We make survey instruments and sell them through dealers to land surveyors. They now ask us for a hexacopter with a built-in laser scanner that can map a site on the day it is unpacked.

1. Payload rating 6 kg. Complete with its scanner it weighs at most 16 kg at take-off, and hovers for 16 minutes.
2. At most 1.9 m across the turning rotors. For transport the whole aircraft goes into a case of 600 x 600 x 700 mm inside. One person makes it ready, with no tool but one small hex key.
3. Each battery pack stays under 100 Wh, so that it may travel by air, and is changed by hand.
4. The scanner fires at least 500,000 shots and sweeps at least 150 lines a second. In flight it sees the whole half circle below the horizon, across the flight path, with no part of the aircraft in view.
5. After a dealer has opened the scanner, its aim relative to its attitude sensor comes back within 1 mrad.
6. It withstands level landings at one and a half times its weight, and keeps the scanner at least 250 mm off the ground.
7. It flies in dry weather over dusty sites. The scanner itself is shut to dust and splashes.
8. Dealers replace an arm, a blade, a leg or the scanner's window with hand tools.
9. We expect to sell 250 a year. Works cost should stay under 25,000 euros with all bought electronics and optics, and tooling under 200,000 euros.
10. We machine metal and assemble instruments. We have no means of moulding composites, and six people for assembly.

# The design

## What 6 kg and 16 minutes ask for

The aircraft comes to 9.6 kg with its packs, and the scanner with its mount to 4.9 kg: 14.5 kg. I size the lift for the full 6 kg, so 15.6 kg, or 25.5 N a rotor.

A 535 mm rotor needs 174 W in theory for 25.5 N. At a rotor merit of 0.65 and 80% drive efficiency, six take 2 kW. Packs of 22.2 V and 4.5 Ah hold 99.9 Wh, just under the travel limit. Six hold 599 Wh, and 90% of that lasts 16 minutes, or 15.7 with the electronics' 64 W. At the 14.5 kg with the scanner it lasts 17. A rotor a tenth smaller would need a tenth more power and last under 15 minutes.

Landing at 1.5 times 15.6 kg puts 115 N on each skid.

## Six rotors that must fit in a case

| Choice | Taken | Alternative | Why it loses |
|---|---|---|---|
| Rotor | 535 mm, axes 566.5 mm from centre | 613 mm, which fills the 1.9 m | Arms 77 mm longer bend 1.7 times as far |
| Folding | Down, about level pins | Sideways, about upright pins | Pods reach about 480 mm from the centre: 960 mm across |
| Energy | Six packs of 99.9 Wh | Two of 300 Wh | Over the travel limit |
| Legs | Swing up in flight | Fixed | Skids cross the scan 52° below the horizon |
| Centre | Two flat plates, 44 mm apart | One moulded hull | We can't mould composites |
| Plates, rails and rods | Phenolic laminate | Carbon laminate | Stiffer, but dearer, and it conducts beside power leads; the arms alone need it, and have it |

Neighbouring rotors clear each other by 31 mm. The packs slide in between the arms, so they need no room of their own above or below.

## Arms that thrust holds open

Each arm turns on a 6 mm steel pin low in its root. Thrust presses the root against the hinge block's bridge, about 30 mm above the pin. At full thrust the moment is 51 N x 0.417 m = 21 N m, so the contact takes some 700 N. The red lock knob only holds the arm up on the ground. Folded, the arm has turned 100° and rests on two polyurethane buffers.

The arm tube is 28 mm with a 1 mm wall. At the root's end it sees 51 N x 0.373 m / 553 mm³ = 34 MPa. Stiffness decides its material: in phenolic tube, at about 8 GPa, the tip would rise 7 mm in hover. In carbon of at least 60 GPa it rises 7 mm x 8 / 60 = 0.9 mm.

## Torque, axis by axis

- **Rotor.** Hover needs 267 W / 366 rad/s = 0.73 N m; the direct-drive motor is rated for 0.8. Full thrust at 5000 rpm needs 1.47 N m of its 1.5 peak. That takes 20 A, from a 25 A controller. Both torque margins are under a tenth and rest on the assumed merit; if a rotor test shows less, the motor needs a longer stator. Two 688 bearings carry the shaft.
- **Blade pivot.** A 24.5 g blade pulls 0.0245 kg x 0.114 m x (524 rad/s)² = 770 N on its steel sleeve. The blade screw is tightened on the sleeve, so a wave spring alone sets the folding friction.
- **Leg.** A leg of about 0.28 kg, centred 0.4 m out, needs 1.1 N m. The linkage makes that at most about 0.7 N m at the servo, which gives 2. A long spring helps it.
- **Mirror.** With roughly 8 x 10⁻⁵ kg m², a motor of 0.012 N m reaches 200 turns a second in about 8 s, before drag.

## Landing without loading the servo

With the legs down, the crank lies 4° past centre against a pin. The link then carries 115 N x 176 mm / 36 mm = 560 N. It goes through the crank's own 20 mm bush into the housing, and misses the servo's gears. Each leg pulls out of a slit socket; a cross pin and a keyed ferrule keep its skid square.

## A scanner that keeps its aim

The scanner hangs on eight silicone dampers. Its inertial unit is bolted to the scanner, not to the airframe, so the dampers' movement doesn't separate the two.

A motor in the nose turns a 45° mirror inside a glass tube. One strut carries the nose past the glass. It is 25 mm wide and 46.5 mm from the axis, so it hides 30°, all of it upward. Its section of 25 x 19.5 mm, bored for the leads, has 15,000 mm⁴. I estimate its first mode near 250 Hz, above the mirror's 200 turns a second.

Two dowels at each case joint sit in a hole and a slot. The hole sets the place and the slot the angle, so the pins' pitch may scatter. Two fans blow on fins outside the closed case.

## Pieces for 250 aircraft a year

| Pieces | Material | Process, and what it asks |
|---|---|---|
| Plates | Phenolic laminate | Routed from sheet: flat, with rounded inner corners |
| Arms | Carbon laminate | Tube bought cut and drilled, since its dust conducts; fittings bonded or clamped on |
| Legs, skids | Glass-fibre epoxy (FR4) | Sawn from tube; fittings bonded or clamped on |
| Rails, rods | Phenolic laminate | Sawn from tube; fittings bonded or clamped on |
| Hinge blocks, arm roots | Aluminium 6061-T6 | Sawn extrusion, then milled: one section throughout |
| Posts, motor bases, bells | Aluminium 6061-T6 | Turned |
| Retract brackets, leg sockets, mast feet | Aluminium 6061-T6 | Milled, from few sides |
| Scanner body, box, nose | Aluminium 6063-T6 | Sawn extrusion, ends machined |
| Fan shroud | Aluminium 5052-H32 | Laser-cut and bent |
| Pins, shafts, blade sleeves | Stainless steel 303 | Turned; pins and shafts also ground |
| Link bushes | Brass C360 | Turned |
| Blades, pods, knobs, tees | PA6-GF30 | Injection moulded: draft, even walls |
| Bays, cover, pack cases | PC-ABS, V0 for packs | Injection moulded |
| Buttons, bumpers; dampers | EPDM; silicone | Compression moulded |

Bays, pods and pack parts come to 1,500 of each a year, which carries their moulds. The cover, at 250, is the mould that earns least. The motor base serves the six rotors and the mirror.

Bought in are the stators and magnets, bearings, cells, servos, fans, laser, optics, inertial unit, logger, flight controller, radio and GNSS receivers.

## Leads through a moving hinge

The packs form three parallel pairs of two in series, for 44.4 V. The packs' and arms' leads meet on one round board between the plates. Each arm's leads make a deep wave before the hinge, which pays out as the arm folds. A rubber bung holds them side by side in the tube, so that they bend alike and don't pull on the speed controller. From there to the pod a braided sleeve keeps them off the carbon. The scanner has one fused supply lead, plugged at both ends.

## Building and mending it

Everything is built up on the lower plate: distribution board, posts, retracts, bays, then complete arms. The top plate closes it, and knobs, masts and cover follow. The scanner is built from its nose backward, hung on its rails and plugged in. Legs, propellers and packs come last.

A blade comes off with its hub plate. An arm needs the cover and top plate off, which is the price of clamping its hinge between both plates.

## Check against the brief

1. **Payload and mass:** met; 14.5 kg with the scanner, 15.6 kg with 6 kg. **Hover:** 17 minutes with the scanner by calculation, to be tested; with 6 kg, for which the brief sets no time, it falls 2% short of 16.
2. **Span:** met, 1,668 mm. **Case:** about 460 x 430 x 555 mm folded, with the legs flat beside it; to be tested. **Set-up:** only the leg clamps need a key: met. The side arms fold only once legs and springs are off, so the legs go in under an aircraft with its side arms spread; whether one person manages that is to be tested. **Safe set-up:** missed. Dropped, the aircraft could crush a hand, so the case needs a stand that carries it by its centre frame until both legs are clamped. The stand's shape and how it packs have to be worked out; the model doesn't have it.
3. **Packs:** met, 99.9 Wh, and two latches free each by hand; the UN 38.3 tests for air transport are still to be done. If one pack drops out, its partner is lost too. Full thrust then asks 61 A of each pair left, over their 50 A fuses, so a thrust limit has to be worked out before release.
4. **Scan rate:** met, 550,000 shots and 200 lines. **View:** met; the raised skids stay about 10° above the horizon.
5. **Aim:** opening the rear frees two case joints, which can turn 0.7 mrad at worst (0.03 mm of play over 86 mm, twice), within the limit; tilt is to be tested. **Missed when the optics are drawn out:** a third joint makes it 1.05 mrad at worst, and a window change can add 0.75 mrad at the strut's foot, so those jobs need a calibration flight. At the works and at the dealer's, each case joint and the strut's foot is turned the same way against its pins while the screws are tightened; what error is left has to be measured.
6. **Ground clearance:** met, 298 mm. **Landing:** to be tested. A level landing puts 60 MPa in the skid tubes. Landing on one end doubles it, and puts 115 N x 295 mm / 435 mm³ = 78 MPa in a leg tube. Phenolic tube breaks at roughly 100, and could tip the aircraft over with its rotors turning, so skid and leg tubes are glass-fibre epoxy, which breaks only above 200 MPa.
7. **Dust and splashes:** to be tested. The flat joints of the scanner's case have no gasket in the model; a seal that keeps the aim has to be worked out first. The motors' cooling air passes over the speed controllers, whose varnish isn't in the model yet, so the aircraft is for dry weather only.
8. **Repairs:** met with hand tools, though a new window means drawing the optics out of the scanner's case, and fresh gap filler beside the laser.
9. **Cost:** not costed, nor is the tooling. Offers for the bought parts and the 17 moulds have to be set against both limits. Sheet, stock tube, extrusions and the shared motor base serve it.
10. **Our shop:** no composite is moulded here, since all laminate is bought cured, then cut, and the arms' carbon comes already cut and drilled: met. Six people have about 38 hours for each aircraft (6 x 1,600 h / 250); to be tested.

The arms' bending is the main risk, since lost control could hurt people. In phenolic tube their first mode would lie near 13 Hz. In carbon of at least 60 GPa it lies at 13 Hz x √(60 / 8) = 36 Hz, less what the joints give away, and the flight controller has still to be tuned for it. The controller's tray swings on its dampers near 30 Hz, and the antennas hang close under two of these tubes, so tray and radio link are to be tested with them.

The stand, the aim, the thrust limit, the case's seal, the controllers' varnish and the tests of rotor, tray and radio link hold up the aircraft's release.

design.py (build123d, millimetres) builds the pieces and their assembly, and ends with product, the parts list, where each made piece names the folder of its shop programs. Its other words: bodies: what moves as one, the first standing still; joins: how the copies of a body hold; joints: a tree, each at 0 in the pose drawn; stops: copies that meet at the end of a range; loops: pins that close a linkage; springs: their two ends; cables: drawn only; order: each copy with the way it comes from, and how far; show: about six seconds of the product at work; yearly: how many are made in a year; spec: the ratings, loads, sizes and flows of such a product; drives: what moves each axis; tools: tool points with their payload; balances: it walks, flies, swims or balances. Part 1 of 5:

FILE: design.py
"""Six-rotor survey aircraft with a laser scanner. The nose points to -Y, the aircraft's left side to +X."""
from functools import cache
from math import acos, asin, atan2, cos, degrees, hypot, radians, sin, sqrt, tan
from typing import NamedTuple

from build123d import *


# ---------------------------------------------------------------- sizes

ARMS = 6
SECTOR = 360 / ARMS
WHEELBASE = 1133
ROTOR_D = 535
LEAD_IN, CHAMFER = 0.4, 0.5
SLIP = 0.1  # play of a tube in a clamp that is slack
DRAFT = 0.6
M3_CLEAR, M4_CLEAR = 3.2, 4.3
PITCH = {2: 0.4, 2.5: 0.45, 3: 0.5, 4: 0.7, 12: 1}
CLINCH_HOLE = 4.2
DOWEL_D, DOWEL_LENGTH, DOWEL_OUT, DOWEL_PRESS, DOWEL_SLIP = 3, 10, 4, 0.02, 0.01  # the scanner's ISO 2338 pins
DOWEL_SLOT, DOWEL_FLOAT = 3.02, 0.3  # a pin's slot: its width, and the pin's room each way along it
SET_SCREW = 6  # the length of the M3 set screws

# Centre frame. Places on an arm's line are (radius, sideways).
PLATE = 2
LOWER_Z = 492
GAP = 44
FLOOR_Z = LOWER_Z + PLATE
TOP_Z = FLOOR_Z + GAP
DECK_Z = TOP_Z + PLATE
PLATE_FLAT, PLATE_FLAT_HALF = 143, 41
PLATE_TIP, PLATE_TIP_HALF = 158.5, 28
OPENING_R = 46
POST_AT = [(116, -10), (116, 10)]
POST_D = 6
COVER_SCREW_R = 90
HUB_BOARD_D, HUB_BOARD_LIFT, HUB_BOARD_SCREW_R = 126, 6, 36
BOARD = 1.6
LEAD_HOLE_D, LEAD_HOLES = 20, [(-16, 33), (16, 33), (0, 0)]  # for the payload, the retracts and the radio
PACK_WINDOW = ((94, 128), (-22, 22))  # under each pack

# Arm hinge and lock
PIVOT_R, PIVOT_UP = 164, 9
RISE = 8.5
PIN_D, PIN_PLAY = 6, 0.04
ROOT_R, ROOT_BOSS_R, ROOT_LENGTH, ROOT_BORE, ROOT_WEB = 16.5, 6.5, 44, 25, 4.5
CHEEK_IN, CHEEK = ROOT_R + 0.2, 6
CHEEK_OUT = CHEEK_IN + CHEEK
BLOCK_BACK_R, STOP_R, BRIDGE = 133, 159, 9
BLOCK_SCREW_AT = [(147, s * (CHEEK_IN + CHEEK / 2)) for s in (-1, 1)]
BLOCK_PEG_D, BLOCK_PEG_LENGTH, BLOCK_PEG_AT = 2.5, 6, [(r + s * 8, t) for r, t in BLOCK_SCREW_AT for s in (-1, 1)]
ARM_STOP_R, ARM_STOP_SIZE, ARM_STOP_WALL, ARM_STOP_HIGH, ARM_STOP_SCREW_R = 151, 15.875, 6.35, 12, 140
BUFFER, BUFFER_T, TIP_NOTCH_R = 10, 8, 154.5
LUG_X, LUG_HALF, LUG_TOP = 5, 5, 42
ROOT_SCREW_X = (18, 34)
LEAD_SLEEVE_X, LEAD_SLEEVE_LENGTH, LEAD_SLEEVE_SLOT, LEAD_SLEEVE_LOW = 22, 8, (3.6, 8.8), 3
TRIM_BEAD_D, TRIM_BEAD_X, TRIM_T, TRIM_ARC = 5, -4.5, 1.5, 80  # the rubber trim on the lip of the root's bore
KNOB_R, KNOB_GASKET = 145, 2
KNOB_TAIL, KNOB_NOSE, KNOB_HALF, KNOB_HIGH, KNOB_WING, KNOB_SEAT = 14, 24, 4.5, 14, 7, 7
KNOB_FLARE = [(4, KNOB_HALF), (20, 10)]
KNOB_SLOT_R, KNOB_SLOT_DEEP = 13.2, 4.2
KNOB_FLUTE, KNOB_FLUTE_DEEP, KNOB_FLUTE_PITCH, KNOB_FLUTES = 1.6, 0.3, 3.6, 10
KNOB_PIN_AT, KNOB_PIN_D, KNOB_PIN_LENGTH = (-8, 6), 3, 16
KNOB_POST_D, KNOB_POST_NECK, KNOB_POST_SEAT, KNOB_BORE_DEEP = 6, 4.4, 3, 5

# Arm and motor pod. Heights are from the tube's axis.
TUBE_D, TUBE_WALL, TUBE_LENGTH, TUBE_UP = 28, 1, 359, 18
GLUE_GAP = 0.1
CANT = 3
POD_KEY_D, POD_LOCK_X, POD_LOCK_Z, POD_LOCK_BOSS = 4, -75, 19.5, 7
MOTOR_WASHER = (3.2, 9, 0.8)  # ISO 7093; it spreads a screw's 400 N to 7 MPa on the nylon
POD_R, POD_HALF, POD_WALL, POD_DECK = 37, 11, 2.3, 3
SLEEVE_END, SLEEVE_FLOOR, NECK_START, NECK_R = -88, -54, -43, 10
EAR_HALF, EAR_LOW, POD_CLAMP_Z, POD_CLAMP_X = 5, -25, -20.5, (-81, -69)
SLIT = 1.6
LENS_W, LENS_H, LENS_T, LENS_X = 12, 14, 2, 34.8
ESC_D, ESC_Z = 62, -7.5
ESC_SCREW_R, ESC_SCREW_START = 27, 90
DECK_VENT_R, DECK_VENT_D = 26, 8
POD_CAP_D, POD_CAP_Z, POD_CAP_FLOOR, POD_CAP_VENTS = 68.6, -12, 1.5, 12
HEAT_SEAT_R, HEAT_SEAT_X = 19.5, 2  # under the six transistors
HEAT_PAD, PAD_FREE = 0.8, 1.25  # a pad's free thickness over its fitted one

# Motor: 6010 outrunner on two 688 bearings
SHAFT_D, BEARING_D, BEARING_W, INNER_RING_D = 8, 16, 5, 10.6
RACEWAY_D, SHIELD_D, SHIELD_SUNK = 0.7, 13.6, 0.3
BASE_D, BASE_PILOT, BASE_TOWER, MOTOR_SCREW_R = 40, 20, 22, 16
LOWER_BEARING_Z, UPPER_BEARING_Z = 9.5, 25
SHIM, CLIP, CLIP_GROOVE_D, PRELOAD_GAP = 0.5, 0.7, 6, 0.6
STATOR_D, STATOR_Z, STATOR_H, SLOTS, POLES = 60, 19, 10, 24, 28
AIR_GAP, MAGNET, BACK_IRON = 0.3, 1.5, 1
BELL_D, BELL_LOW, BELL_WEB_Z, BELL_TOP, BELL_BOSS_D = 68, 13, 33, 35, 22
BELL_SEAMS, BELL_SEAM = (16, 31), (0.8, 0.2)
BELL_WINDOW_R, BELL_WINDOW_D = 21, 14
PRESS, BEARING_PRESS, BEARING_SLIP = 0.03, 0.008, 0.01  # the outer rings are pressed in; the shaft slides in the inner ones
FAN_D, FAN_VANES, FAN_Z, HUB_Z = 66, 12, 39.5, 41

# Folding propeller, 21 x 7 inch: 25 N at 3500 rpm, 51 N at 5000 rpm
HUB_HALF, HUB_EAR, HUB_BLOCK, HUB_PLATE, HUB_SCREW_X, BLADE_PIVOT = 9, 4.5, 12, 2.28, 7.5, 22
WASHER, WAVE_GAP, BLADE_SLEEVE_D = 0.5, 0.6, 6
BLADE_ROOT, BLADE_NECK, BLADE_LUG, TRAILING_EDGE, CAMBER = 4.4, 8, 15, 0.9, 0.06
BLADE_Z = HUB_Z + HUB_EAR + WASHER + BLADE_ROOT / 2
HUB_TOP = BLADE_Z + BLADE_ROOT / 2 + WAVE_GAP
BLADE_LENGTH = ROTOR_D / 2 - BLADE_PIVOT
BLADE_ROWS = [  # from the pivot, leading edge, trailing edge, thickness, blade angle, height
    (7, 6.5, -6.5, 3.8, 0, 0), (15, 7.6, -7.6, 4, 0, 0), (22, 11, -12, 4.4, 8, 0.8), (32, 15, -21, 4.4, 14, 1.8),
    (52, 16.5, -36, 3.8, 19, 2), (72, 16, -29.5, 3.4, 17, 2), (100, 14.5, -23.5, 2.9, 13, 2), (135, 13, -19, 2.5, 10, 2),
    (175, 11, -15, 2.1, 8, 2), (215, 9, -11.5, 1.8, 7, 2), (BLADE_LENGTH, 7, -8.5, 1.5, 6, 2)]
BLADE_HEADINGS = (95, 151, 30, 80, 158, 27)
POD_X = (WHEELBASE / 2 - PIVOT_R + (TUBE_UP + BLADE_Z) * sin(radians(RISE))) / cos(radians(RISE))
TUBE_X = POD_X + SLEEVE_FLOOR - TUBE_LENGTH
LEAD_JACKET = (11, 12, POD_X + SLEEVE_FLOOR - LEAD_SLEEVE_X - LEAD_SLEEVE_LENGTH)  # keeps the leads off the carbon, from their bung to the pod

# Battery packs and bays. X is radial; a pack's own zero is at its shoulder.
SHOULDER_R = 171
PACK_LENGTH, PACK_HALF, PACK_HIGH, PACK_WALL = 105, 35, 41, 1.4
HEAD_W, HEAD_DEEP, HEAD_Y, HEAD_WALL = 96, 26, 5.5, 1.8
HEAD_SIDES = (HEAD_Y - HEAD_W / 2, HEAD_Y + HEAD_W / 2)
LATCH_END, LATCH_CATCH, LATCH_ROOT, LATCH_HALF, BARB = -8.5, -4.2, 15, 8, 1.2
SEAM_X, SEAM_LIP, NOSE_RAMP = (-94, -6), 1.2, (8, 2.5)
CELL_PAD, CELL_PAD_SIZE, CELL_PAD_X = 2, (88, 62), -50  # the two foam pads give 3.4 mm, a tenth of the cells' thickness
CELLS_HIGH = PACK_HIGH - 2 * (PACK_WALL + CELL_PAD)
BUTTON_Y, BUTTON_D, LAMP_Y = 27, 13, (-16, -7, 2, 11)
BUTTON_HOLE, BUTTON_FLANGE = 15.4, 19
LAMP_SLIT = (9, 1.8)
GUIDE_T, GUIDE_LAP, GUIDE_POST_D, GUIDE_GAP = 1.5, 3, 2.2, 2.2  # the light guide behind the slits
PACK_BOARD_X, PACK_BOARD_SIZE, PACK_PEG_Y, PACK_RIB_Y = 14, (86, 34), (-31, 42), (-31, 30)
PLUG_Y, PLUG_FACE = 42.5, -11.5
BAY_START, BAY_MOUTH, BAY_WALL, BAY_ROOF, BAY_RIB, BAY_STEP = 96, 173, 2, 2.4, 2.5, 144
BAY_SCREW_AT, BAY_SCREW_GRIP = [(129, -40.5), (129, 40.5)], 10
BAY_PEG_AT = [(112, -36.5), (112, 36.5)]
SILL_START, SILL_T, SILL_FALL, SILL_HALF = PLATE_FLAT + 0.3, 1.8, 3, 34  # the fall is in degrees
ROOF_RIB, ROOF_RIB_PITCH, ROOF_RIB_Y, ROOF_PANEL, ROOF_PAD = 1.4, 4.6, (-36, -9, 16, 35), 4, 11
BLADE_PLUG, PLUG_GAP, PLUG_LEAD_IN = (6, 4, 14), 0.5, 0.8  # the plug's blade, and its air to the socket when the pack is home
SOCKET_X = SHOULDER_R + PLUG_FACE - BLADE_PLUG[0]
SOCKET_FRONT, SOCKET_LOW = SHOULDER_R + PLUG_FACE - PLUG_GAP, 9
PACK_STOP_X, SOCKET_RIB_Y, SOCKET_RIB_LOW = SHOULDER_R - PACK_WALL - 0.2, (38.5, 46.5), 32

# Cover and what it hides
COVER_HIGH, COVER_WALL, COVER_SKIRT, COVER_SEAT, COVER_BOSS_RISE, COVER_BLEND = 43, 2, 7, 4, 1.5, 4
COVER_WINGS = [(43, 94), (102, 28), (102, -20), (50, -62)]
COVER_NOSE = [(74, -25), (56, -88), (28, -114)]
COVER_CROWN = [(32, 58), (52, 30), (52, -35), (15, -68)]
DAMPER_D, DAMPER_HIGH, DAMPER_NECK, DAMPER_HEAD, DAMPER_BORE = 16, 12, 7, 11, 3.6
BALL_WALL, BALL_END, BALL_NECK, BALL_HEAD = 0.7, 8, 6, 9
TRAY_DAMPERS = [(x, y) for x in (-38, 38) for y in (-38, 38)]
TRAY_Z = DECK_Z + DAMPER_HIGH
CONTROLLER = (42, 64, 20)
SENSOR_AT, POWER_MODULE_AT, PORT_HUB_AT = [(-16, -73), (16, -73)], (-66, 0), (66, 0)

# The radio hangs under the lower plate, in the open air
RADIO, RADIO_AT, RADIO_SCREW_X = (68, 48, 10), (0, -53), 27
RADIO_FINS, RADIO_FIN, RADIO_FIN_HIGH, RADIO_FAN_D = 13, 1, 8, 28

# GNSS masts
FRONT_MAST_R = 123
FOOT_SCREW_X, FOOT_BASE, FOOT_HALF, MAST_HINGE_UP = 10, 4, 6, 32
STEM_D, STEM_LENGTH, STEM_SEAT, STEM_TONGUE, STEM_SHOULDER = 9, 52, 24, 3.5, 8.5
FOOT_EYE, FOOT_SLOT = (25, 4), 3
ROD_D, MAST_PLATE_UP, MAST_PLATE_T = 6, 121, 3
RECEIVER_D, RECEIVER_HIGH, RECEIVER_NUB = 61, 11, (5, 8, 5)

# Antennas
ANTENNA_X, ANTENNA_W, ANTENNA_Y, ANTENNA_T, ANTENNA_LOW, ANTENNA_CLAMP_Z = 184, 20, 21, 3.4, -88, 20.5

# Landing gear. The leg's own zero is its pivot; -Z runs down the leg, +X outboard.
LEG_PIVOT = (94, 470)
SPLAY, LEG_SWING, LEG_OFFSET = 22, 70, -7
LEG_D, LEG_WALL = 25, 1
LEG_KEY, LEG_KEY_DOWN, LEG_SLOT, LEG_SLOT_DEEP, SOCKET_LEAD_IN = 4, 3, 4.1, 6, 1
SOCKET_R, SOCKET_TOP, SOCKET_FLOOR, SOCKET_END, LEG_ARM_HALF, LEG_BOSS_R = 15, -65, -70, -104, 6, 8
LEG_CLAMP_AT = (-27, -99.5)
LINK_EYE = (-22, -45)
SERVO_AXIS, CRANK, OVER_CENTRE = (148, 464), 31, 4
SERVO_CASE, SERVO_HOLES, SERVO_OFFSET = (40, 20), (48, 10), 10  # standard-size servo
BRACKET_BACK, BRACKET_STEP, BRACKET_END, BRACKET_WEB = -36, -12, 36, 10
BRACKET_SCREW_AT = [(-4, 0), (30, 0), (26, -19), (26, 19)]  # as far apart as the packs allow
BACKING_HALF = [(-10, 4), (26, 25), (BRACKET_END, 25)]
SIDE_SCREWS, TIE_ROD_Y, TIE_ROD_Z, TIE_ROD_SEAT = [(x, 17) for x in (-8, 9, 31)], 20, 11, 17
STRIP, GUARD = 3.04, 1.52
BUSH_D, BUSH_FLANGE, BUSH_LENGTH, EYE_R, HORN_SCREW = 6.4, 3, 6.3, 5, 7
CRANK_T, CRANK_HIGH, CRANK_HUB, CRANK_TIP, CRANK_STOP_D = 6, 17, 12, 6.5, 4
HOUSING_T, JOURNAL_D, JOURNAL_SEAT, SERVO_LIFT = 10, 20, 23, 12  # wrapped bush ISO 3547, 20 x 23 x 10
CRANK_Y = SOCKET_R + BUSH_LENGTH + BUSH_FLANGE
BRACKET_HALF = CRANK_Y + CRANK_T + 0.2
SERVO_Y = BRACKET_HALF + HOUSING_T + SERVO_LIFT
SPRING_EYE = (42, 16)
COLLAR_Z, COLLAR_W, COLLAR_EYE_X, COLLAR_CLAMP_X = -270, 8, 21, -18.5
SPRING_D, SPRING_WIRE, SPRING_FREE = 6.4, 0.9, 170
SKID_D, SKID_WALL, SKID_LENGTH = 18, 1, 530
BUMPER_D, BUMPER_LENGTH, BUMPER_FLOOR, BUMPER_CROWN, BUMPER_BAND, BUMPER_GROOVE = 30, 26, 5, 3, 14, 1.6
TEE_HALF, TEE_R, TEE_HIGH, TEE_FLOOR, TEE_CLAMP_AT = 32, 12, 42, 14, (19.5, 35)
FERRULE_D, FERRULE_COLLAR, FERRULE_SEAT = 28, 40, 32
LEVER_HUB, LEVER_LENGTH = 14.5, 27
SKID_Z = -(LEG_PIVOT[1] + LEG_OFFSET * sin(radians(SPLAY)) - BUMPER_D / 2) / cos(radians(SPLAY))
LEG_LENGTH = SOCKET_FLOOR - (SKID_Z + TEE_HIGH + FERRULE_COLLAR - FERRULE_SEAT)

# Payload mount
HANGER_R = 143
RAIL_X, HANGER_Y = HANGER_R * cos(radians(SECTOR)), HANGER_R * sin(radians(SECTOR))
RAIL_D, RAIL_WALL, RAIL_LENGTH, RAIL_Z = 12, 1, 276, 436
CLAMP_W, CLAMP_R, CLAMP_SLIT, CLAMP_SCREW_Z, CLAMP_EAR = 10, 9, 2.5, -12, 6
CROSS_BAR_UP = 16
CARRIER_Z, CARRIER_SIZE, CARRIER_WINDOW, RAIL_CLAMP_Y = 449, (158, 200), (58, 150), 88
FLOAT_Z, FLOAT_SIZE = CARRIER_Z + PLATE + DAMPER_HIGH, (102, 190)
LOAD_DAMPERS = [(x, y) for x in (-42, 42) for y in (-85, -50, 50, 85)]
STANDOFF = 40
LOAD_POSTS = [(x, y) for x in (-20, 20) for y in (-62, 30)]

# Scanner. Its own Z points forward from the front plate's face, its Y up.
CASE_W, CASE_H, CASE_CORNER, CASE_WALL, END_PLATE = 136, 125, 16, 2.5, 6
SCANNER_Y, SCANNER_Z = -102, FLOAT_Z - STANDOFF - CASE_H / 2
BODY_LENGTH, BOX_LENGTH = 151, 73
BOX_WALL = 2
BODY_END = -END_PLATE - BODY_LENGTH
BOX_END = BODY_END - BOX_LENGTH
CASE_SCREWS = [(x, y) for x in (-58, 58) for y in (-52.5, 52.5)]
CASE_DOWELS, SCREW_BOSS_R, DOWEL_BOSS_R = [(-43, 57), (43, 57)], 5.5, 3.5
FIN_R, FIN_TIP, FIN_PITCH, FINS = 90, 86.5, 10, 9
SHROUD, SHROUD_FLAT, SHROUD_WING, SHROUD_BEND, SHROUD_Z = 1.52, 28, 15, 25, (-22, -155)
COOLER_Z, COOLER, COOLER_DEEP, COOLER_HOLES = (-55, -123), 50, 10, 40  # 50 mm fans
FLANGE_D, FLANGE_T, FLANGE_BORE, FLANGE_RECESS, FLANGE_PILOT, FLANGE_SCREW_R = 124, 18, 56, 78, 70, 44
LIGHTENING_R, LIGHTENING_D, LIGHTENING_DEEP, LIGHTENING_PITCH = 54.5, 11, 11, 18  # blind holes in the flange's back
FLANGE_DOWEL, AIR_HOLE, AIR_HOLE_D = (0, -52), (0, -32.5), 2
WINDOW_D, WINDOW_WALL, WINDOW_SEAT, WINDOW_PLAY = 92, 3, 6, 0.3
SEAL_CORD, SEAL_GROOVE, SEAL_HIGH = 2, 2.65, 1.55  # O-rings, squeezed by 22%
NOSE_D, NOSE_START, NOSE_END, NOSE_BORE, NOSE_RIBS, NOSE_WEB_Z = 104, 61, 110, 84, 36, 96
NOSE_CAP_D, NOSE_CAP_CROWN, NOSE_CAP_SCREW_R = 98, 6, 35
STRUT_HALF, STRUT_BELLY, STRUT_TOP, STRUT_END, STRUT_SCREW_X = 12.5, 46.5, 66, 90, 8.5
STRUT_SCREW_Y, STRUT_SCREW_Z, STRUT_DOWEL_Z = (50, 56.5), (71, 85), 78
STRUT_FOOT, STRUT_FOOT_TOP, STRUT_DOWELS = (23.5, 4), 57, [(-20, 52), (20, 52)]
STRUT_LEAD, NOSE_LEAD_Z = (0, 54.6), 72.5
MIRROR_D, MIRROR_STATOR_D, MIRROR_STATOR_H, MIRROR_LOW, MIRROR_WAIST_D, PRISM = 52, 38, 8, 18, 20, 35
MIRROR_PLAY, MIRROR_DISC, BALANCE_HOLES, BALANCE_DEEP = 0.04, 5, 4, 12
CORRECTOR, CORRECTOR_FOCUS = (35, 33, 1.5), 1800
MIRROR_DATUM = NOSE_WEB_Z + POD_HALF
MIRROR_CENTRE = MIRROR_DATUM - (FLANGE_T + NOSE_START) / 2
ENCODER_BORE, ENCODER_D, ENCODER_T, ENCODER_HEAD, ENCODER_HEAD_R = 48, 63, 1, (14, 9, 6), 31
OPTIC_D, OPTIC_T, OPTIC_CROWN, OPTIC_Z, OPTIC_BORE, GLASS_INDEX = 60, 5, 23, -4, 8, 1.5
DETECTOR, FOCUS_SHIM = (26, 26, 8), 1
CELL, CELL_ROOM, CELL_HIGH, CELL_SCREWS, ADJUSTER_UP = 40, 29, 7.5, [(-16.5, 16.5), (16.5, -16.5)], 4.5  # round the detector
FRAME_Z = -END_PLATE - STANDOFF
BACK_FOCUS = OPTIC_Z - (FRAME_Z + FOCUS_SHIM + DETECTOR[2])
LASER, LASER_SCREWS = (100, 44, 96), [(x, y) for x in (-42, 42) for y in (-12, 12)]
OUTLET, OUTLET_Z, OUTLET_BORE, FIBRE_PLUG_LENGTH = 12, -74, 5, 28  # the fibre's socket under the laser
SCAN_BOARD_SIZE, SCAN_BOARD_LIFT, SCAN_BOARD_SCREWS = (100, 90), 6, [(x, y) for x in (-44, 44) for y in (-39, 39)]
LOGGER, LOGGER_AT, LOGGER_SCREWS = (100, 40, 58), (0, -36), [(-40, -44), (40, -44)]
INERTIAL_D, INERTIAL_LENGTH, INERTIAL_AT, INERTIAL_SCREW_R = 62, 58, (35, 8), 22
INERTIAL_DOWEL_R = 26
PANEL = {"power": (-34, 36), "data": (-34, 8), "antenna": (12, 48), "fans": (36, 48), "start": (-10, 20), "vent": (-10, 44)}  # M12 x 1 holes in the rear plate
PANEL_THREAD, PANEL_BORE, ELBOW_HIGH, ELBOW_LEG = 10, 8, 14, 20
HEAT_RIB_Y, HEAT_RIB_W, HEAT_RIB_GAP, FEED_GROOVE, FILLER_LENGTH = -10, 22, 1.5, 3, 90
FRAME_LEAD, FRAME_LEAD_D = (12, 31), 12
STAND_OFF = 60  # how far the logger box stands behind the body while its leads are plugged in
SLEEVE_BORE, SLEEVE_HOLE, LONG_SLEEVE, SHORT_SLEEVE = 5, 9.5, 24, 10  # a lead's plug passes the hole, and a split rubber sleeve then shuts it

# Where the leads meet the boards, each in its board's own frame
ESC_INLET_X, ESC_SIGNAL_X, ESC_PHASE_R, ESC_PHASE_ANGLES = -22, -27.5, 24, (-60, 0, 60)
HUB_LEAD_R, HUB_LEAD_T, HUB_SIGNAL_AT = 52, 5, (46.4, 14.2)
POLE_PITCH, POLE_HOLE, XT60 = 7.2, 4.5, (15.6, 8, 26)  # an XT60 socket with its right-angle plug
SMALL_PITCH, SMALL_HOLE, XT30 = 5, 1.8, (10.2, 5.2, 20)  # the same in XT30
WIRE_D, WIRE_HOLE, SIGNAL_D = 3.6, 3, 1.4  # 2.5 mm2 silicone wire, and a signal pair
HUB_MODULE_AT, HUB_CONTROL_AT, HUB_PORTS_AT = (-33, 8), (33, 0), (36, 11)
CELL_LEAD_Y, TAP_LEAD_Y, CELL_LEAD_Z, PLUG_LEAD_Z, LINK_LEAD_Z = (6.5, -11.5), -2.5, 1, 6.4, 13
SCAN_PLUGS = {"laser": (42, 16), "mirror": (10, -39), "encoder 1": (-3, -39), "encoder 2": (-15, -39), "detector": (-27, -39)}
EDGE_PLUGS = {"supply": -33, "ethernet": -19, "logger": 20, "fans": 33}  # along the board's rear edge, facing aft


# ---------------------------------------------------------------- plane geometry

def polar(r, angle, centre=(0, 0)):
    return centre[0] + r * cos(radians(angle)), centre[1] + r * sin(radians(angle))


def swung(point, angle):
    return polar(hypot(*point), degrees(atan2(point[1], point[0])) + angle)


def ring_of(r, count, start=0):
    return [polar(r, start + k * 360 / count) for k in range(count)]


def all_round(points, start=0):
    return [swung(p, start + k * SECTOR) for k in range(ARMS) for p in points]


def both_sides(half):
    """A whole outline from its right half, which runs from the back to the front."""
    return [(-x, y) for x, y in half] + half[::-1]


def heading(a, b):
    return degrees(atan2(b[1] - a[1], b[0] - a[0]))


def apart(a, b):
    return hypot(b[0] - a[0], b[1] - a[1])


def anticlockwise(points):
    area = sum(a[0] * b[1] - a[1] * b[0] for a, b in zip(points, points[1:] + points[:1]))
    return points if area > 0 else points[::-1]


def inset_by(points, by):
    points, inner = anticlockwise(points), []
    for a, p, b in zip(points[-1:] + points, points, points[1:] + points[:1]):
        bend = (heading(p, b) - heading(a, p) + 180) % 360 - 180
        inner.append(polar(by / cos(radians(bend / 2)), heading(a, p) + bend / 2 + 90, p))
    return inner


def tangent_point(point, centre, r, side):
    return polar(r, heading(centre, point) + side * degrees(acos(r / apart(point, centre))), centre)


# ---------------------------------------------------------------- sizes that follow from the linkages

# An arm folds until the lower edges of its root's webs meet two buffers under the lower plate. An arm that is let fall (2 J)
# presses them 4 mm in, with 1.5 kN, and stays clear of the plate's notched tip.
BUFFER_Z = LOWER_Z - ARM_STOP_HIGH + BUFFER / 2
BUFFER_EDGE = (ARM_STOP_R + BUFFER_T - PIVOT_R, BUFFER_Z + BUFFER / 2 - FLOOR_Z - PIVOT_UP)
WEB_SLOPE = degrees(asin(ROOT_BOSS_R / ROOT_LENGTH))
ARM_FOLD = RISE + WEB_SLOPE - heading((0, 0), BUFFER_EDGE) - degrees(asin(ROOT_BOSS_R / hypot(*BUFFER_EDGE)))

# A knob turns until its flare meets the stop pin; a blade, until its neck meets the hub's block.
FLARE_SLOPE = heading(*KNOB_FLARE)
KNOB_TURN = heading((0, 0), KNOB_PIN_AT) - FLARE_SLOPE - degrees(asin((swung(KNOB_FLARE[0], -FLARE_SLOPE)[1] + KNOB_PIN_D / 2) / hypot(*KNOB_PIN_AT)))
BLOCK_CORNER = (HUB_BLOCK - BLADE_PIVOT, HUB_HALF)
BLADE_FOLD = heading((0, 0), BLOCK_CORNER) - degrees(asin(BLADE_NECK / hypot(*BLOCK_CORNER)))


def hook_r(up):
    """How far the edges of the arm's lug stand from the knob's pivot, so far above the knob's underside."""
    above_pivot = DECK_Z + KNOB_GASKET + up - FLOOR_Z - PIVOT_UP
    return hypot(PIVOT_R - KNOB_R + LUG_X / cos(radians(RISE)) - above_pivot * tan(radians(RISE)), LUG_HALF)


def link_eye(raised):
    return tuple(a + b for a, b in zip(LEG_PIVOT, swung(LINK_EYE, SPLAY + raised)))


# With the legs down, the crank lies past centre against its stop pin. The landing load comes along the link
# and goes through the crank's own bush into the housing, so the servo carries none of it.
CRANK_DOWN = heading(SERVO_AXIS, link_eye(0)) - OVER_CENTRE
CRANK_PIN = polar(CRANK, CRANK_DOWN, SERVO_AXIS)
CRANK_FLANK = degrees(acos((CRANK_HUB - CRANK_TIP) / CRANK))
CRANK_STOP = polar(2 * CRANK / 3, CRANK_DOWN - CRANK_FLANK + 90, polar(CRANK_HUB + CRANK_STOP_D / 2, CRANK_DOWN - CRANK_FLANK, SERVO_AXIS))
LINK = apart(CRANK_PIN, link_eye(0))
REACH_UP = apart(SERVO_AXIS, link_eye(LEG_SWING))
CRANK_SWEEP = heading(SERVO_AXIS, link_eye(LEG_SWING)) - CRANK_DOWN + degrees(acos((CRANK ** 2 + REACH_UP ** 2 - LINK ** 2) / (2 * CRANK * REACH_UP)))
SPRING_TOP = tuple(a + b for a, b in zip(LEG_PIVOT, SPRING_EYE))
SPRING_FOOT = tuple(a + b for a, b in zip(LEG_PIVOT, swung((LEG_OFFSET + COLLAR_EYE_X, COLLAR_Z), SPLAY)))
SPRING_LENGTH = apart(SPRING_TOP, SPRING_FOOT)


# ---------------------------------------------------------------- features that many pieces share

class Bore(NamedTuple):
    """A hole from "at" along a direction. kind: drill, ream, tap, or slot (drilled, then milled out both ways along "long"). Blind ones end in the drill's point."""
    at: tuple
    along: tuple
    d: float
    depth: float
    kind: str = "drill"
    blind: bool = False
    long: tuple = None

    @property
    def core(self):
        return self.d - PITCH[self.d] if self.kind == "tap" else round(self.d - 0.2, 1) if self.kind in ("ream", "slot") else self.d

    @property
    def drilled(self):
        return self.depth + self.blind * (3 * PITCH[self.d] if self.kind == "tap" else 0.5 if self.kind in ("ream", "slot") else 0)


def dowel_hole(at, along, tight, through=0):
    """Reamed to grip a dowel, or to slide on its free end; blind, or through a wall of that thickness."""
    deep = DOWEL_LENGTH - DOWEL_OUT if tight else DOWEL_OUT
    return Bore(at, along, DOWEL_D - DOWEL_PRESS if tight else DOWEL_D + DOWEL_SLIP, through or deep + 1, "ream", not through)


def dowel_slot(at, along, long, through=0):
    """Holds a dowel's free end between its flanks, and leaves it free the long way."""
    return dowel_hole(at, along, False, through)._replace(d=DOWEL_SLOT, kind="slot", long=long)


def dowel_seats(points, z, along, through=0):
    """A hole and a slot for the free ends of two dowels that stand side by side in X: the hole sets the place and the slot the angle, whatever the pins' pitch."""
    first, second = ((x, y, z) for x, y in points)
    return [dowel_hole(first, along, False, through), dowel_slot(second, along, EAST, through)]


UP, DOWN, EAST, WEST, NORTH, SOUTH = (0, 0, 1), (0, 0, -1), (1, 0, 0), (-1, 0, 0), (0, 1, 0), (0, -1, 0)
LOW = (Align.CENTER, Align.CENTER, Align.MIN)
POINT = tan(radians(31))


def drill(bores):
    for b in bores:
        with Locations(Plane(b.at, z_dir=b.along)):
            Cylinder((b.core if b.kind == "slot" else b.d) / 2, b.depth, align=LOW, mode=Mode.SUBTRACT)
            if b.blind:
                Cylinder(b.core / 2, b.drilled, align=LOW, mode=Mode.SUBTRACT)
                with Locations((0, 0, b.drilled)):
                    Cone(b.core / 2, 0, b.core / 2 * POINT, align=LOW, mode=Mode.SUBTRACT)
        if b.kind == "slot":
            with BuildSketch(Plane(b.at, x_dir=b.long, z_dir=b.along)) as slot:
                SlotCenterToCenter(2 * DOWEL_FLOAT, b.d)
            extrude(slot.sketch, b.depth, mode=Mode.SUBTRACT)


def outline(points, plane=Plane.XY, radius=0):
    with BuildSketch(plane) as sketch:
        Polygon(*anticlockwise(points), align=None)
        if radius:
            fillet(sketch.vertices(), radius)
    return sketch.sketch


def turn(half_section, axis=Axis.Z, mode=Mode.ADD):
    """Revolves (radius, place along the axis) points."""
    plane = Plane.XZ if axis == Axis.Z else Plane((0, 0, 0), x_dir=NORTH, z_dir=DOWN)
    revolve(outline(half_section, plane), axis, mode=mode)


def block(x, y, z, mode=Mode.ADD):
    with Locations((min(x), min(y), min(z))):
        Box(abs(x[1] - x[0]), abs(y[1] - y[0]), abs(z[1] - z[0]), align=Align.MIN, mode=mode)


def discs(points, d, z, mode=Mode.ADD, taper=0):
    """Round bosses or holes from z[0] to z[1]; with taper they narrow on the way."""
    high = abs(z[1] - z[0])
    with Locations(*[Plane((x, y, z[0]), x_dir=EAST, z_dir=UP if z[1] > z[0] else DOWN) for x, y in points]):
        if taper:
            Cone(d / 2, d / 2 - high * tan(radians(taper)), high, align=LOW, mode=mode)
        else:
            Cylinder(d / 2, high, align=LOW, mode=mode)


def lead_ins(at, d, size, *mouths):
    """Chamfers the mouths of a bore along Z; each mouth is its height and the way into the metal."""
    with Locations(*[Plane((*at, z), z_dir=way) for z, way in mouths]):
        Cone(d / 2 + size, d / 2, size, align=LOW, mode=Mode.SUBTRACT)


def rectangle(x, y):
    return [(x[0], y[0]), (x[1], y[0]), (x[1], y[1]), (x[0], y[1])]


def drafted(points, z, taper=DRAFT, mode=Mode.ADD, radius=0):
    """A prism from z[0] to z[1] whose flat sides lean in on the way."""
    inner = inset_by(points, abs(z[1] - z[0]) * tan(radians(taper)))
    loft([outline(points, Plane.XY.offset(z[0]), radius), outline(inner, Plane.XY.offset(z[1]), radius)], ruled=True, mode=mode)


CENTRE = [(0, 0)]
SIDE_VIEW = Plane.XZ
CUT = Mode.SUBTRACT


# ---------------------------------------------------------------- centre frame

FLAT_END = swung((PLATE_FLAT, -PLATE_FLAT_HALF), SECTOR / 2)
PLATE_OUTLINE = all_round([(FLAT_END[0], -FLAT_END[1]), (PLATE_TIP, -PLATE_TIP_HALF), (PLATE_TIP, PLATE_TIP_HALF), FLAT_END])
HANGERS = [(x, y) for x in (-RAIL_X, RAIL_X) for y in (-HANGER_Y, HANGER_Y)]
FRONT_FOOT_NUTS = [(s * FOOT_SCREW_X, -FRONT_MAST_R) for s in (-1, 1)]
COVER_SCREWS = ring_of(COVER_SCREW_R, ARMS)
HUB_BOARD_SCREWS = ring_of(HUB_BOARD_SCREW_R, 3, 90)
STOP_SCREW_AT = [(r, t) for block_r, t in BLOCK_SCREW_AT for r in (block_r, ARM_STOP_SCREW_R)]
BRACKET_SCREWS = [(s * (LEG_PIVOT[0] + x), y) for s in (1, -1) for x, y in BRACKET_SCREW_AT]
RADIO_SCREWS = [(RADIO_AT[0] + s * RADIO_SCREW_X, RADIO_AT[1]) for s in (-1, 1)]


def plate_holes(*patterns, thickness=PLATE):
    return [Bore((x, y, thickness), DOWN, d, thickness) for d, points in patterns for x, y in points]


TOP_PLATE_BORES = plate_holes(
    (M3_CLEAR, all_round(BLOCK_SCREW_AT + POST_AT + [(KNOB_R + KNOB_PIN_AT[0], KNOB_PIN_AT[1])]) + all_round(BAY_SCREW_AT, SECTOR / 2)),
    (KNOB_POST_D + 0.1, all_round([(KNOB_R, 0)])), (BLOCK_PEG_D + 0.2, all_round(BLOCK_PEG_AT)), (CLINCH_HOLE, COVER_SCREWS + FRONT_FOOT_NUTS), (BALL_NECK, TRAY_DAMPERS))
LOWER_PLATE_BORES = plate_holes(
    (M3_CLEAR, all_round(STOP_SCREW_AT + POST_AT) + RADIO_SCREWS), (2, all_round(BAY_PEG_AT, SECTOR / 2)),
    (M4_CLEAR, HANGERS + BRACKET_SCREWS), (CLINCH_HOLE, HUB_BOARD_SCREWS))
CARRIER_BORES = plate_holes((M3_CLEAR, [(x, y) for x in (-RAIL_X, RAIL_X) for y in (-RAIL_CLAMP_Y, RAIL_CLAMP_Y)]), (DAMPER_NECK, LOAD_DAMPERS))
FLOAT_BORES = plate_holes((M4_CLEAR, LOAD_POSTS), (DAMPER_NECK, LOAD_DAMPERS))
TRAY_BORES = plate_holes((BALL_NECK, TRAY_DAMPERS))


def make_top_plate():
    with BuildPart() as plate:
        extrude(outline(PLATE_OUTLINE, radius=4), PLATE)
        extrude(outline(ring_of(OPENING_R, 6), radius=6), PLATE, mode=CUT)
        drill(TOP_PLATE_BORES)
    return plate.part


def make_lower_plate():
    with BuildPart() as plate:
        extrude(outline(PLATE_OUTLINE, radius=4), PLATE)
        discs(LEAD_HOLES, LEAD_HOLE_D, (0, PLATE), CUT)
        for k in range(ARMS):
            extrude(outline([swung(p, (k + 0.5) * SECTOR) for p in rectangle(*PACK_WINDOW)], radius=8), PLATE, mode=CUT)
            extrude(outline([swung(p, k * SECTOR) for p in rectangle((TIP_NOTCH_R, PIVOT_R), (-ROOT_R - 0.5, ROOT_R + 0.5))], radius=2), PLATE, mode=CUT)
        drill(LOWER_PLATE_BORES)
    return plate.part


def make_tray():
    reach, waist = TRAY_DAMPERS[-1][0] + 8, CONTROLLER[0] / 2 + 1
    with BuildPart() as tray:
        extrude(outline(both_sides([(reach, reach), (reach, reach - 16), (waist, 16), (waist, -16), (reach, 16 - reach), (reach, -reach)]), radius=6), PLATE)
        drill(TRAY_BORES)
    return tray.part


def tapped_ends(d, length, depth):
    return [Bore((0, 0, z), way, d, depth, "tap", True) for z, way in ((length, DOWN), (0, UP))]


def chamfered_bar(d, length):
    turn([(0, 0), (d / 2 - 0.3, 0), (d / 2, 0.3), (d / 2, length - 0.3), (d / 2 - 0.3, length), (0, length)])


POST_BORES = tapped_ends(3, GAP, 7)


def make_plate_post():
    with BuildPart() as post:
        chamfered_bar(POST_D, GAP)
        drill(POST_BORES)
    return post.part


def make_damper():
    """Buttons into two plates; zero is the lower plate's upper face."""
    neck, head, bore = DAMPER_NECK / 2, DAMPER_HEAD / 2, DAMPER_BORE / 2
    button = [(bore, -PLATE - 2), (head - 1.5, -PLATE - 2), (head, -PLATE - 0.6), (head, -PLATE), (neck, -PLATE), (neck, 0), (head, 0)]
    with BuildPart() as damper:
        with BuildSketch(Plane.XZ):
            with BuildLine():
                Polyline(*[(r, DAMPER_HIGH - z) for r, z in button[::-1]], *button)
                SagittaArc((head, 0), (head, DAMPER_HIGH), head - DAMPER_D / 2)
            make_face()
        revolve(axis=Axis.Z)
    return damper.part


# ---------------------------------------------------------------- cover

def facet(a, b, c):
    """The plane through three corners, facing up and out."""
    normal = (Vector(b) - Vector(a)).cross(Vector(c) - Vector(a))
    return Plane(a, z_dir=normal if normal.Z > 0 else -normal)


def skirt(a, b, lean):
    out = polar(cos(radians(lean)), heading(a, b) + 90)
    return Plane((*a, 0), z_dir=(*out, sin(radians(lean))))


def cover_body(wall):
    """The cover's outside, or with a wall the room under it: winged dome and nose, each cut facet by facet."""
    wings, crown, nose = [(*p, COVER_SKIRT) for p in COVER_WINGS], [(*p, COVER_HIGH) for p in COVER_CROWN], COVER_NOSE
    rear = facet(wings[0], (0, *wings[0][1:]), crown[0])
    quarter, side, shoulder = facet(wings[0], wings[1], crown[1]), facet(wings[1], wings[2], crown[1]), facet(wings[2], wings[3], crown[2])
    cheek, brow = facet(crown[2], crown[3], (*nose[1], 18)), facet(crown[3], (0, *crown[3][1:]), (*nose[2], 12))
    dome_rim = [(0, COVER_WINGS[0][1]), *COVER_WINGS, (0, COVER_WINGS[3][1])]
    dome = [rear, quarter, side, shoulder, cheek] + [skirt(a, b, 3) for a, b in zip(dome_rim, dome_rim[1:])]
    snout = [side, cheek, brow, skirt(nose[0], nose[1], 14), skirt(nose[1], nose[2], 14), skirt(nose[2], (0, nose[2][1]), 3), Plane((0, -10, 0), z_dir=NORTH)]
    with BuildPart() as whole:
        for facets in (dome, snout):
            with BuildPart():
                block((-130, 130), (-130, 130), (-wall, COVER_HIGH - wall))
                for plane in facets:
                    for s in (1, -1) if abs(plane.z_dir.X) > 1e-6 else (1,):
                        split(bisect_by=Plane((s * plane.origin.X, plane.origin.Y, plane.origin.Z), z_dir=(s * plane.z_dir.X, plane.z_dir.Y, plane.z_dir.Z)).offset(-wall), keep=Keep.BOTTOM)
    return whole.part


def cover_vents():
    """Seven slots in the rear facet and six in each flank of the nose, all drawn upward."""
    along = heading(COVER_NOSE[0], COVER_NOSE[1])
    with BuildPart() as vents:
        for k in range(-3, 4):
            drafted(rectangle((5.2 * k - 1.3, 5.2 * k + 1.3), (65, 85)), (8, COVER_HIGH), -DRAFT, radius=1.2)
        for k in range(6):
            slot = [swung(p, along) for p in rectangle((27 + 5.4 * k, 29.6 + 5.4 * k), (-6, -1))]
            for s in (1, -1):
                drafted([(s * (COVER_NOSE[0][0] + x), COVER_NOSE[0][1] + y) for x, y in slot], (3, COVER_HIGH), -DRAFT, radius=1.2)
    return vents.part


WELL_D = 7
MAST_LEAD_NOTCHES = [(s * 69, 64) for s in (1, -1)] + [(-FOOT_EYE[0], -112)]
STATUS_LAMP, STATUS_LAMP_DEEP = (26, 5), 13


def cover_notches():
    """In the rim: three for the receivers' leads, one for the status lamp."""
    with BuildPart() as notches:
        discs(MAST_LEAD_NOTCHES, 9.2, (0, 6.2), taper=2)
        drafted(rectangle((-STATUS_LAMP[0] / 2 - 0.3, STATUS_LAMP[0] / 2 + 0.3), (COVER_WINGS[0][1] - 5, COVER_WINGS[0][1] + 2)), (0, STATUS_LAMP[1] + 0.2), 1)
    return notches.part


def cover_bosses():
    """The screw wells' rims stand level out of the facets, a little over the height at which the screws' axes meet them."""
    outside = cover_body(0)
    with BuildPart() as bosses:
        for x, y in COVER_SCREWS:
            top = max(point.Z for point, _ in outside.find_intersection_points(Axis((x, y, 0), UP))) + COVER_BOSS_RISE
            discs([(x, y)], WELL_D + 3, (COVER_SEAT, top), taper=DRAFT)
        add(cover_body(COVER_WALL / 2), mode=CUT)
    return bosses.part


def make_cover():
    with BuildPart() as cover:
        add(cover_body(0))
        fillet([edge for edge in cover.edges() if edge.center().Z > 1 and not edge.is_interior], COVER_BLEND)
        hood = [swung(p, heading(*COVER_WINGS[:2])) for p in rectangle((-6.5, 6.5), (-2.5, 2.6))]
        for x, y in MAST_LEAD_NOTCHES[:2]:
            drafted([(x + dx * x / abs(x), y + dy) for dx, dy in hood], (0, COVER_SKIRT + 1), 2, radius=1)
        add(cover_body(COVER_WALL), mode=CUT)
        with BuildPart():
            discs(COVER_SCREWS, WELL_D + 2.6, (0, COVER_HIGH), taper=-DRAFT)
            add(cover_body(COVER_WALL / 2), mode=Mode.INTERSECT)
        add(cover_bosses())
        discs(COVER_SCREWS, WELL_D, (COVER_SEAT, COVER_HIGH), CUT, -DRAFT)
        discs(COVER_SCREWS, M3_CLEAR, (0, COVER_SEAT), CUT)
        add(cover_vents(), mode=CUT)
        add(cover_notches(), mode=CUT)
    return cover.part


# ---------------------------------------------------------------- masts

FOOT_BORES = [Bore((s * FOOT_SCREW_X, 0, FOOT_BASE), DOWN, M3_CLEAR, FOOT_BASE) for s in (-1, 1)] + [Bore((0, 0, MAST_HINGE_UP), NORTH, 3, FOOT_HALF, "tap")]
STEM_BORES = [Bore((0, 0, 0), SOUTH, M3_CLEAR, STEM_D / 2), Bore((0, 0, STEM_LENGTH), DOWN, ROD_D + GLUE_GAP, STEM_SEAT, blind=True)]


def make_mast_foot():
    """The stem lies in the post's lap; its two walls stop the mast upright and folded toward +X. The receiver's lead is laid into the open slot."""
    wall, top = STEM_D / 2, MAST_HINGE_UP + STEM_D / 2
    with BuildPart() as foot:
        with BuildSketch(SIDE_VIEW) as side:
            Polygon((-15, 0), (30, 0), (30, 9), (20, 9), (20, FOOT_BASE), (5, FOOT_BASE), (5, top), (-wall - 1.4, top), (-wall - 1.4, FOOT_BASE), (-15, FOOT_BASE), align=None)
            fillet([v for v in side.vertices() if abs(v.Y - FOOT_BASE) < 0.01 and v.X > -15], 1.3)
            with Locations((FOOT_EYE[0], FOOT_EYE[1] + 5)):
                SlotCenterToCenter(10, FOOT_SLOT, rotation=90, mode=CUT)
        extrude(amount=FOOT_HALF, both=True)
        with BuildSketch(SIDE_VIEW) as lap:
            with Locations((-wall, MAST_HINGE_UP - wall)):
                Rectangle(20, 20, align=Align.MIN)
            fillet(lap.vertices(), 2)
        extrude(amount=FOOT_HALF, mode=CUT)
        drill(FOOT_BORES)
    return foot.part


def stem_blank():
    r = STEM_D / 2
    with BuildPart() as blank:
        with BuildSketch(Plane.XZ):
            with BuildLine():
                tip = polar(r, -75)
                CenterArc((0, 0), r, -75, 75)
                Polyline((r, 0), (r, STEM_LENGTH - 4), (r - 0.6, STEM_LENGTH), (0, STEM_LENGTH), (0, tip[1]), tip)
            make_face()
        revolve(axis=Axis.Z)
    return blank.part


def make_mast_stem():
    r = STEM_D / 2
    with BuildPart() as stem:
        add(stem_blank())
        with BuildSketch(Plane.YZ):
            with Locations((r, STEM_SHOULDER), (-STEM_TONGUE - r, STEM_SHOULDER)):
                Rectangle(2 * r, 20, align=(Align.CENTER, Align.MAX))
        extrude(amount=STEM_D, both=True, mode=CUT)
        drill(STEM_BORES)
    return stem.part


def tube(d, wall, length):
    with BuildSketch() as section:
        Circle(d / 2)
        Circle(d / 2 - wall, mode=CUT)
    extrude(section.sketch, length)


MAST_ROD_LENGTH = MAST_PLATE_UP - 1 - (STEM_LENGTH - STEM_SEAT)


def make_mast_rod():
    with BuildPart() as rod:
        tube(ROD_D, 1, MAST_ROD_LENGTH)
    return rod.part


def make_mast_plate():
    r, seat = RECEIVER_D / 2 + 0.5, (ROD_D + GLUE_GAP) / 2
    with BuildPart() as plate:
        turn([(2, MAST_PLATE_T), (2, -1), (seat, -1), (seat, -10), (4.6, -10), (5.2, -2), (8, 0), (r - 2, 1), (r, 1.8), (r, MAST_PLATE_T)])
    return plate.part

# ---------------------------------------------------------------- arm hinge and lock

BLOCK_BORES = [
    Bore((0, CHEEK_OUT, PIVOT_UP), SOUTH, PIN_D, 2 * CHEEK_OUT, "ream"),
    *[Bore((r - PIVOT_R, t, z), way, 3, 7, "tap", True) for places, z, way in ((BLOCK_SCREW_AT, GAP, DOWN), (STOP_SCREW_AT, 0, UP)) for r, t in places],
    *[Bore((r - PIVOT_R, t, GAP), DOWN, BLOCK_PEG_D - DOWEL_PRESS, BLOCK_PEG_LENGTH - PLATE + 0.5, "ream", True) for r, t in BLOCK_PEG_AT],
    Bore((KNOB_R - PIVOT_R, 0, GAP), DOWN, 3, BRIDGE, "tap"),
    Bore((KNOB_R - PIVOT_R + KNOB_PIN_AT[0], KNOB_PIN_AT[1], GAP), DOWN, KNOB_PIN_D - 0.02, BRIDGE, "ream")]
KNOB_POST_BORE = Bore((KNOB_R - PIVOT_R, 0, GAP), DOWN, KNOB_POST_D, KNOB_POST_SEAT)


def hinge_block_section():
    with BuildSketch() as section:
        Rectangle(2 * CHEEK_OUT, GAP, align=(Align.CENTER, Align.MIN))
        with Locations((0, GAP - BRIDGE)):
            RectangleRounded(2 * CHEEK_IN, 2 * GAP, 3, align=(Align.CENTER, Align.MAX), mode=CUT)
    return section.sketch


def make_hinge_block():
    """Two cheeks carry the pivot; thrust presses the arm's root against the bridge between them."""
    back, stop, pivot = BLOCK_BACK_R - PIVOT_R, STOP_R - PIVOT_R, (0, PIVOT_UP)
    knee = (stop, GAP - BRIDGE - 3)
    with BuildPart() as hinge:
        extrude(Plane.YZ.offset(back) * hinge_block_section(), PIVOT_UP - back)
        with BuildSketch(SIDE_VIEW) as side:
            Polygon((back, 0), (0, 0), tangent_point(knee, pivot, PIVOT_UP, -1), knee, (stop, GAP), (back, GAP), align=None)
            with Locations(pivot):
                Circle(PIVOT_UP)
            fillet([v for v in side.vertices() if apart((v.X, v.Y), knee) < 0.01], 5)
            with Locations((back, 21.5)):
                RectangleRounded(36, 21, 6, mode=CUT)
        extrude(amount=CHEEK_OUT, both=True, mode=Mode.INTERSECT)
        drill(BLOCK_BORES + [KNOB_POST_BORE])
    return hinge.part


ARM_STOP_BORES = [Bore((ARM_STOP_R - r, CHEEK / 2, ARM_STOP_HIGH), DOWN, M3_CLEAR, ARM_STOP_HIGH) for r, t in STOP_SCREW_AT if t > 0]


def make_arm_stop():
    """An angle under each cheek of a hinge block; its free leg backs a buffer. Turned over, it serves the other cheek."""
    with BuildPart() as angle:
        block((0, ARM_STOP_SIZE), (0, ARM_STOP_WALL), (0, ARM_STOP_HIGH))
        block((0, ARM_STOP_WALL), (0, ARM_STOP_SIZE), (0, ARM_STOP_HIGH))
        drill(ARM_STOP_BORES)
    return angle.part


ROOT_BORES = [Bore((0, ROOT_R, 0), SOUTH, PIN_D, 2 * ROOT_R, "ream"),
              *[Bore((x, s * ROOT_R, TUBE_UP), (0, -s, 0), 2.5, ROOT_R - TUBE_D / 2 + 0.3, "tap") for x in ROOT_SCREW_X for s in (1, -1)]]


def root_section(rib=True):
    with BuildSketch() as section:
        with Locations((0, -ROOT_BOSS_R)):
            Rectangle(2 * ROOT_R, TUBE_UP + ROOT_BOSS_R, align=(Align.CENTER, Align.MIN))
            Rectangle(2 * (ROOT_R - ROOT_WEB), TUBE_UP + ROOT_BOSS_R, align=(Align.CENTER, Align.MIN), mode=CUT)
        with Locations((0, TUBE_UP)):
            Circle(ROOT_R)
            if rib:
                Rectangle(2 * LUG_HALF, LUG_TOP - TUBE_UP, align=(Align.CENTER, Align.MIN))
            Circle(ROOT_BORE / 2, mode=CUT)
    return section.sketch


def root_side():
    foot, head = (swung((STOP_R - PIVOT_R, z), -RISE) for z in (sqrt(ROOT_BOSS_R ** 2 - (STOP_R - PIVOT_R) ** 2), LUG_TOP + 4))
    with BuildSketch(SIDE_VIEW) as side:
        Polygon(foot, tangent_point((ROOT_LENGTH, 0), (0, 0), ROOT_BOSS_R, -1), (ROOT_LENGTH, 0), (ROOT_LENGTH, head[1]), head, align=None)
        Circle(ROOT_BOSS_R)
    return side.sketch


def make_arm_root():
    """Zero is the pivot, X runs along the tube. The lug on top is what the lock knob holds."""
    with BuildPart() as root:
        extrude(Plane.YZ.offset(-ROOT_BOSS_R) * root_section(), ROOT_BOSS_R + LUG_X)
        extrude(Plane.YZ.offset(LUG_X) * root_section(rib=False), ROOT_LENGTH - LUG_X)
        with BuildPart(mode=Mode.INTERSECT) as sides:
            extrude(root_side(), ROOT_R, both=True)
            chamfer([e for e in sides.edges() if abs(e.center().Y) > ROOT_R - 0.01], CHAMFER)
        with Locations(Plane((TUBE_X, 0, TUBE_UP), z_dir=EAST)):
            Cylinder((TUBE_D + GLUE_GAP) / 2, ROOT_LENGTH, align=LOW, mode=CUT)
            lead_ins((0, 0), TUBE_D + GLUE_GAP, CHAMFER, (ROOT_LENGTH - TUBE_X, DOWN))
        drill(ROOT_BORES)
    return root.part


PIN_LENGTH = 2 * CHEEK_OUT
PIN_BORES = tapped_ends(4, PIN_LENGTH, 9)


def make_pivot_pin():
    with BuildPart() as pin:
        chamfered_bar(PIN_D - PIN_PLAY, PIN_LENGTH)
        drill(PIN_BORES)
    return pin.part


KNOB_POST_LOW = -KNOB_GASKET - PLATE - KNOB_POST_SEAT


def make_knob_post():
    """Stands in the hinge block and takes the arm's pull on the knob; the knob's screw is tightened on its neck."""
    r, neck, shoulder = (KNOB_POST_D - PIN_PLAY) / 2, KNOB_POST_NECK / 2, KNOB_BORE_DEEP - 0.4
    with BuildPart() as post:
        turn([(1.55, KNOB_POST_LOW), (r, KNOB_POST_LOW), (r, shoulder - 0.3), (r - 0.3, shoulder), (neck, shoulder), (neck, KNOB_SEAT), (1.55, KNOB_SEAT)])
    return post.part


def knob_slot():
    """Passes over the arm's lug; its outer wall leans as the lug does, and bears on it. The ramp at its mouth draws the arm up."""
    with BuildPart() as slot:
        turn([(KNOB_SLOT_R, 0), (hook_r(0), 0), (hook_r(KNOB_SLOT_DEEP), KNOB_SLOT_DEEP), (KNOB_SLOT_R + 0.1, KNOB_SLOT_DEEP)])
        drafted(rectangle((0, KNOB_NOSE), (-11, 11)), (0, 5), 3, Mode.INTERSECT)
        drafted([(14, -5.5), (18, -5.5), (16.8, -11.5), (14, -11.5)], (0, KNOB_SLOT_DEEP), RISE)
    return slot.part


def make_lock_knob():
    """Zero is the pivot, on the underside."""
    half = [(-KNOB_TAIL, KNOB_HALF), *KNOB_FLARE, (KNOB_NOSE, 8)]
    with BuildPart() as knob:
        drafted(half + [(x, -y) for x, y in half[::-1]], (0, KNOB_WING), 1.5, radius=1.2)
        drafted(rectangle((0.3 - KNOB_TAIL, KNOB_NOSE - 0.3), (0.25 - KNOB_HALF, KNOB_HALF - 0.25)), (KNOB_WING, KNOB_HIGH), 1, radius=1)
        for x, floor in (((1.8 - KNOB_TAIL, -4.4), 2.5), ((4.4, 11.6), 2.5), ((13, KNOB_NOSE - 1.8), 6)):
            drafted(rectangle(x, (-2.7, 2.7)), (KNOB_HIGH, floor), 1, CUT, 0.8)
        for k in range(KNOB_FLUTES):
            x = (KNOB_NOSE - KNOB_TAIL) / 2 + (k - (KNOB_FLUTES - 1) / 2) * KNOB_FLUTE_PITCH
            for s in (1, -1):
                drafted(rectangle((x - KNOB_FLUTE / 2, x + KNOB_FLUTE / 2), (s * (KNOB_HALF - 0.4 - KNOB_FLUTE_DEEP), s * (KNOB_HALF + 1))), (KNOB_HIGH, KNOB_WING + 1), 1, CUT)
        discs(CENTRE, 6.2, (KNOB_HIGH, KNOB_SEAT), CUT, 1)
        discs(CENTRE, KNOB_POST_D + 0.2, (0, KNOB_BORE_DEEP), CUT, DRAFT)
        discs(CENTRE, KNOB_POST_NECK + 0.2, (0, KNOB_SEAT), CUT)
        add(knob_slot(), mode=CUT)
    return knob.part


# The pod's key lies in one of two notches, and its lock screw in the hole behind it; turned over, the tube cants its pod the other way.
TUBE_BORES = [*[Bore((0, s * TUBE_D / 2, x - TUBE_X), (0, -s, 0), 2.6, TUBE_WALL + 0.3) for x in ROOT_SCREW_X for s in (1, -1)],
              *[Bore((*polar(TUBE_D / 2, angle), TUBE_LENGTH - back), (*polar(-1, angle), 0), d, TUBE_WALL + 0.3)
                for angle in (-CANT, 180 + CANT) for back, d in ((0.5, POD_KEY_D), (SLEEVE_FLOOR - POD_LOCK_X, 3))]]


def make_arm_tube():
    with BuildPart() as arm:
        tube(TUBE_D, TUBE_WALL, TUBE_LENGTH)
        drill(TUBE_BORES)
    return arm.part


ANTENNA_BORES = [Bore((6, ANTENNA_CLAMP_Z, 0), WEST, M3_CLEAR, 12)]
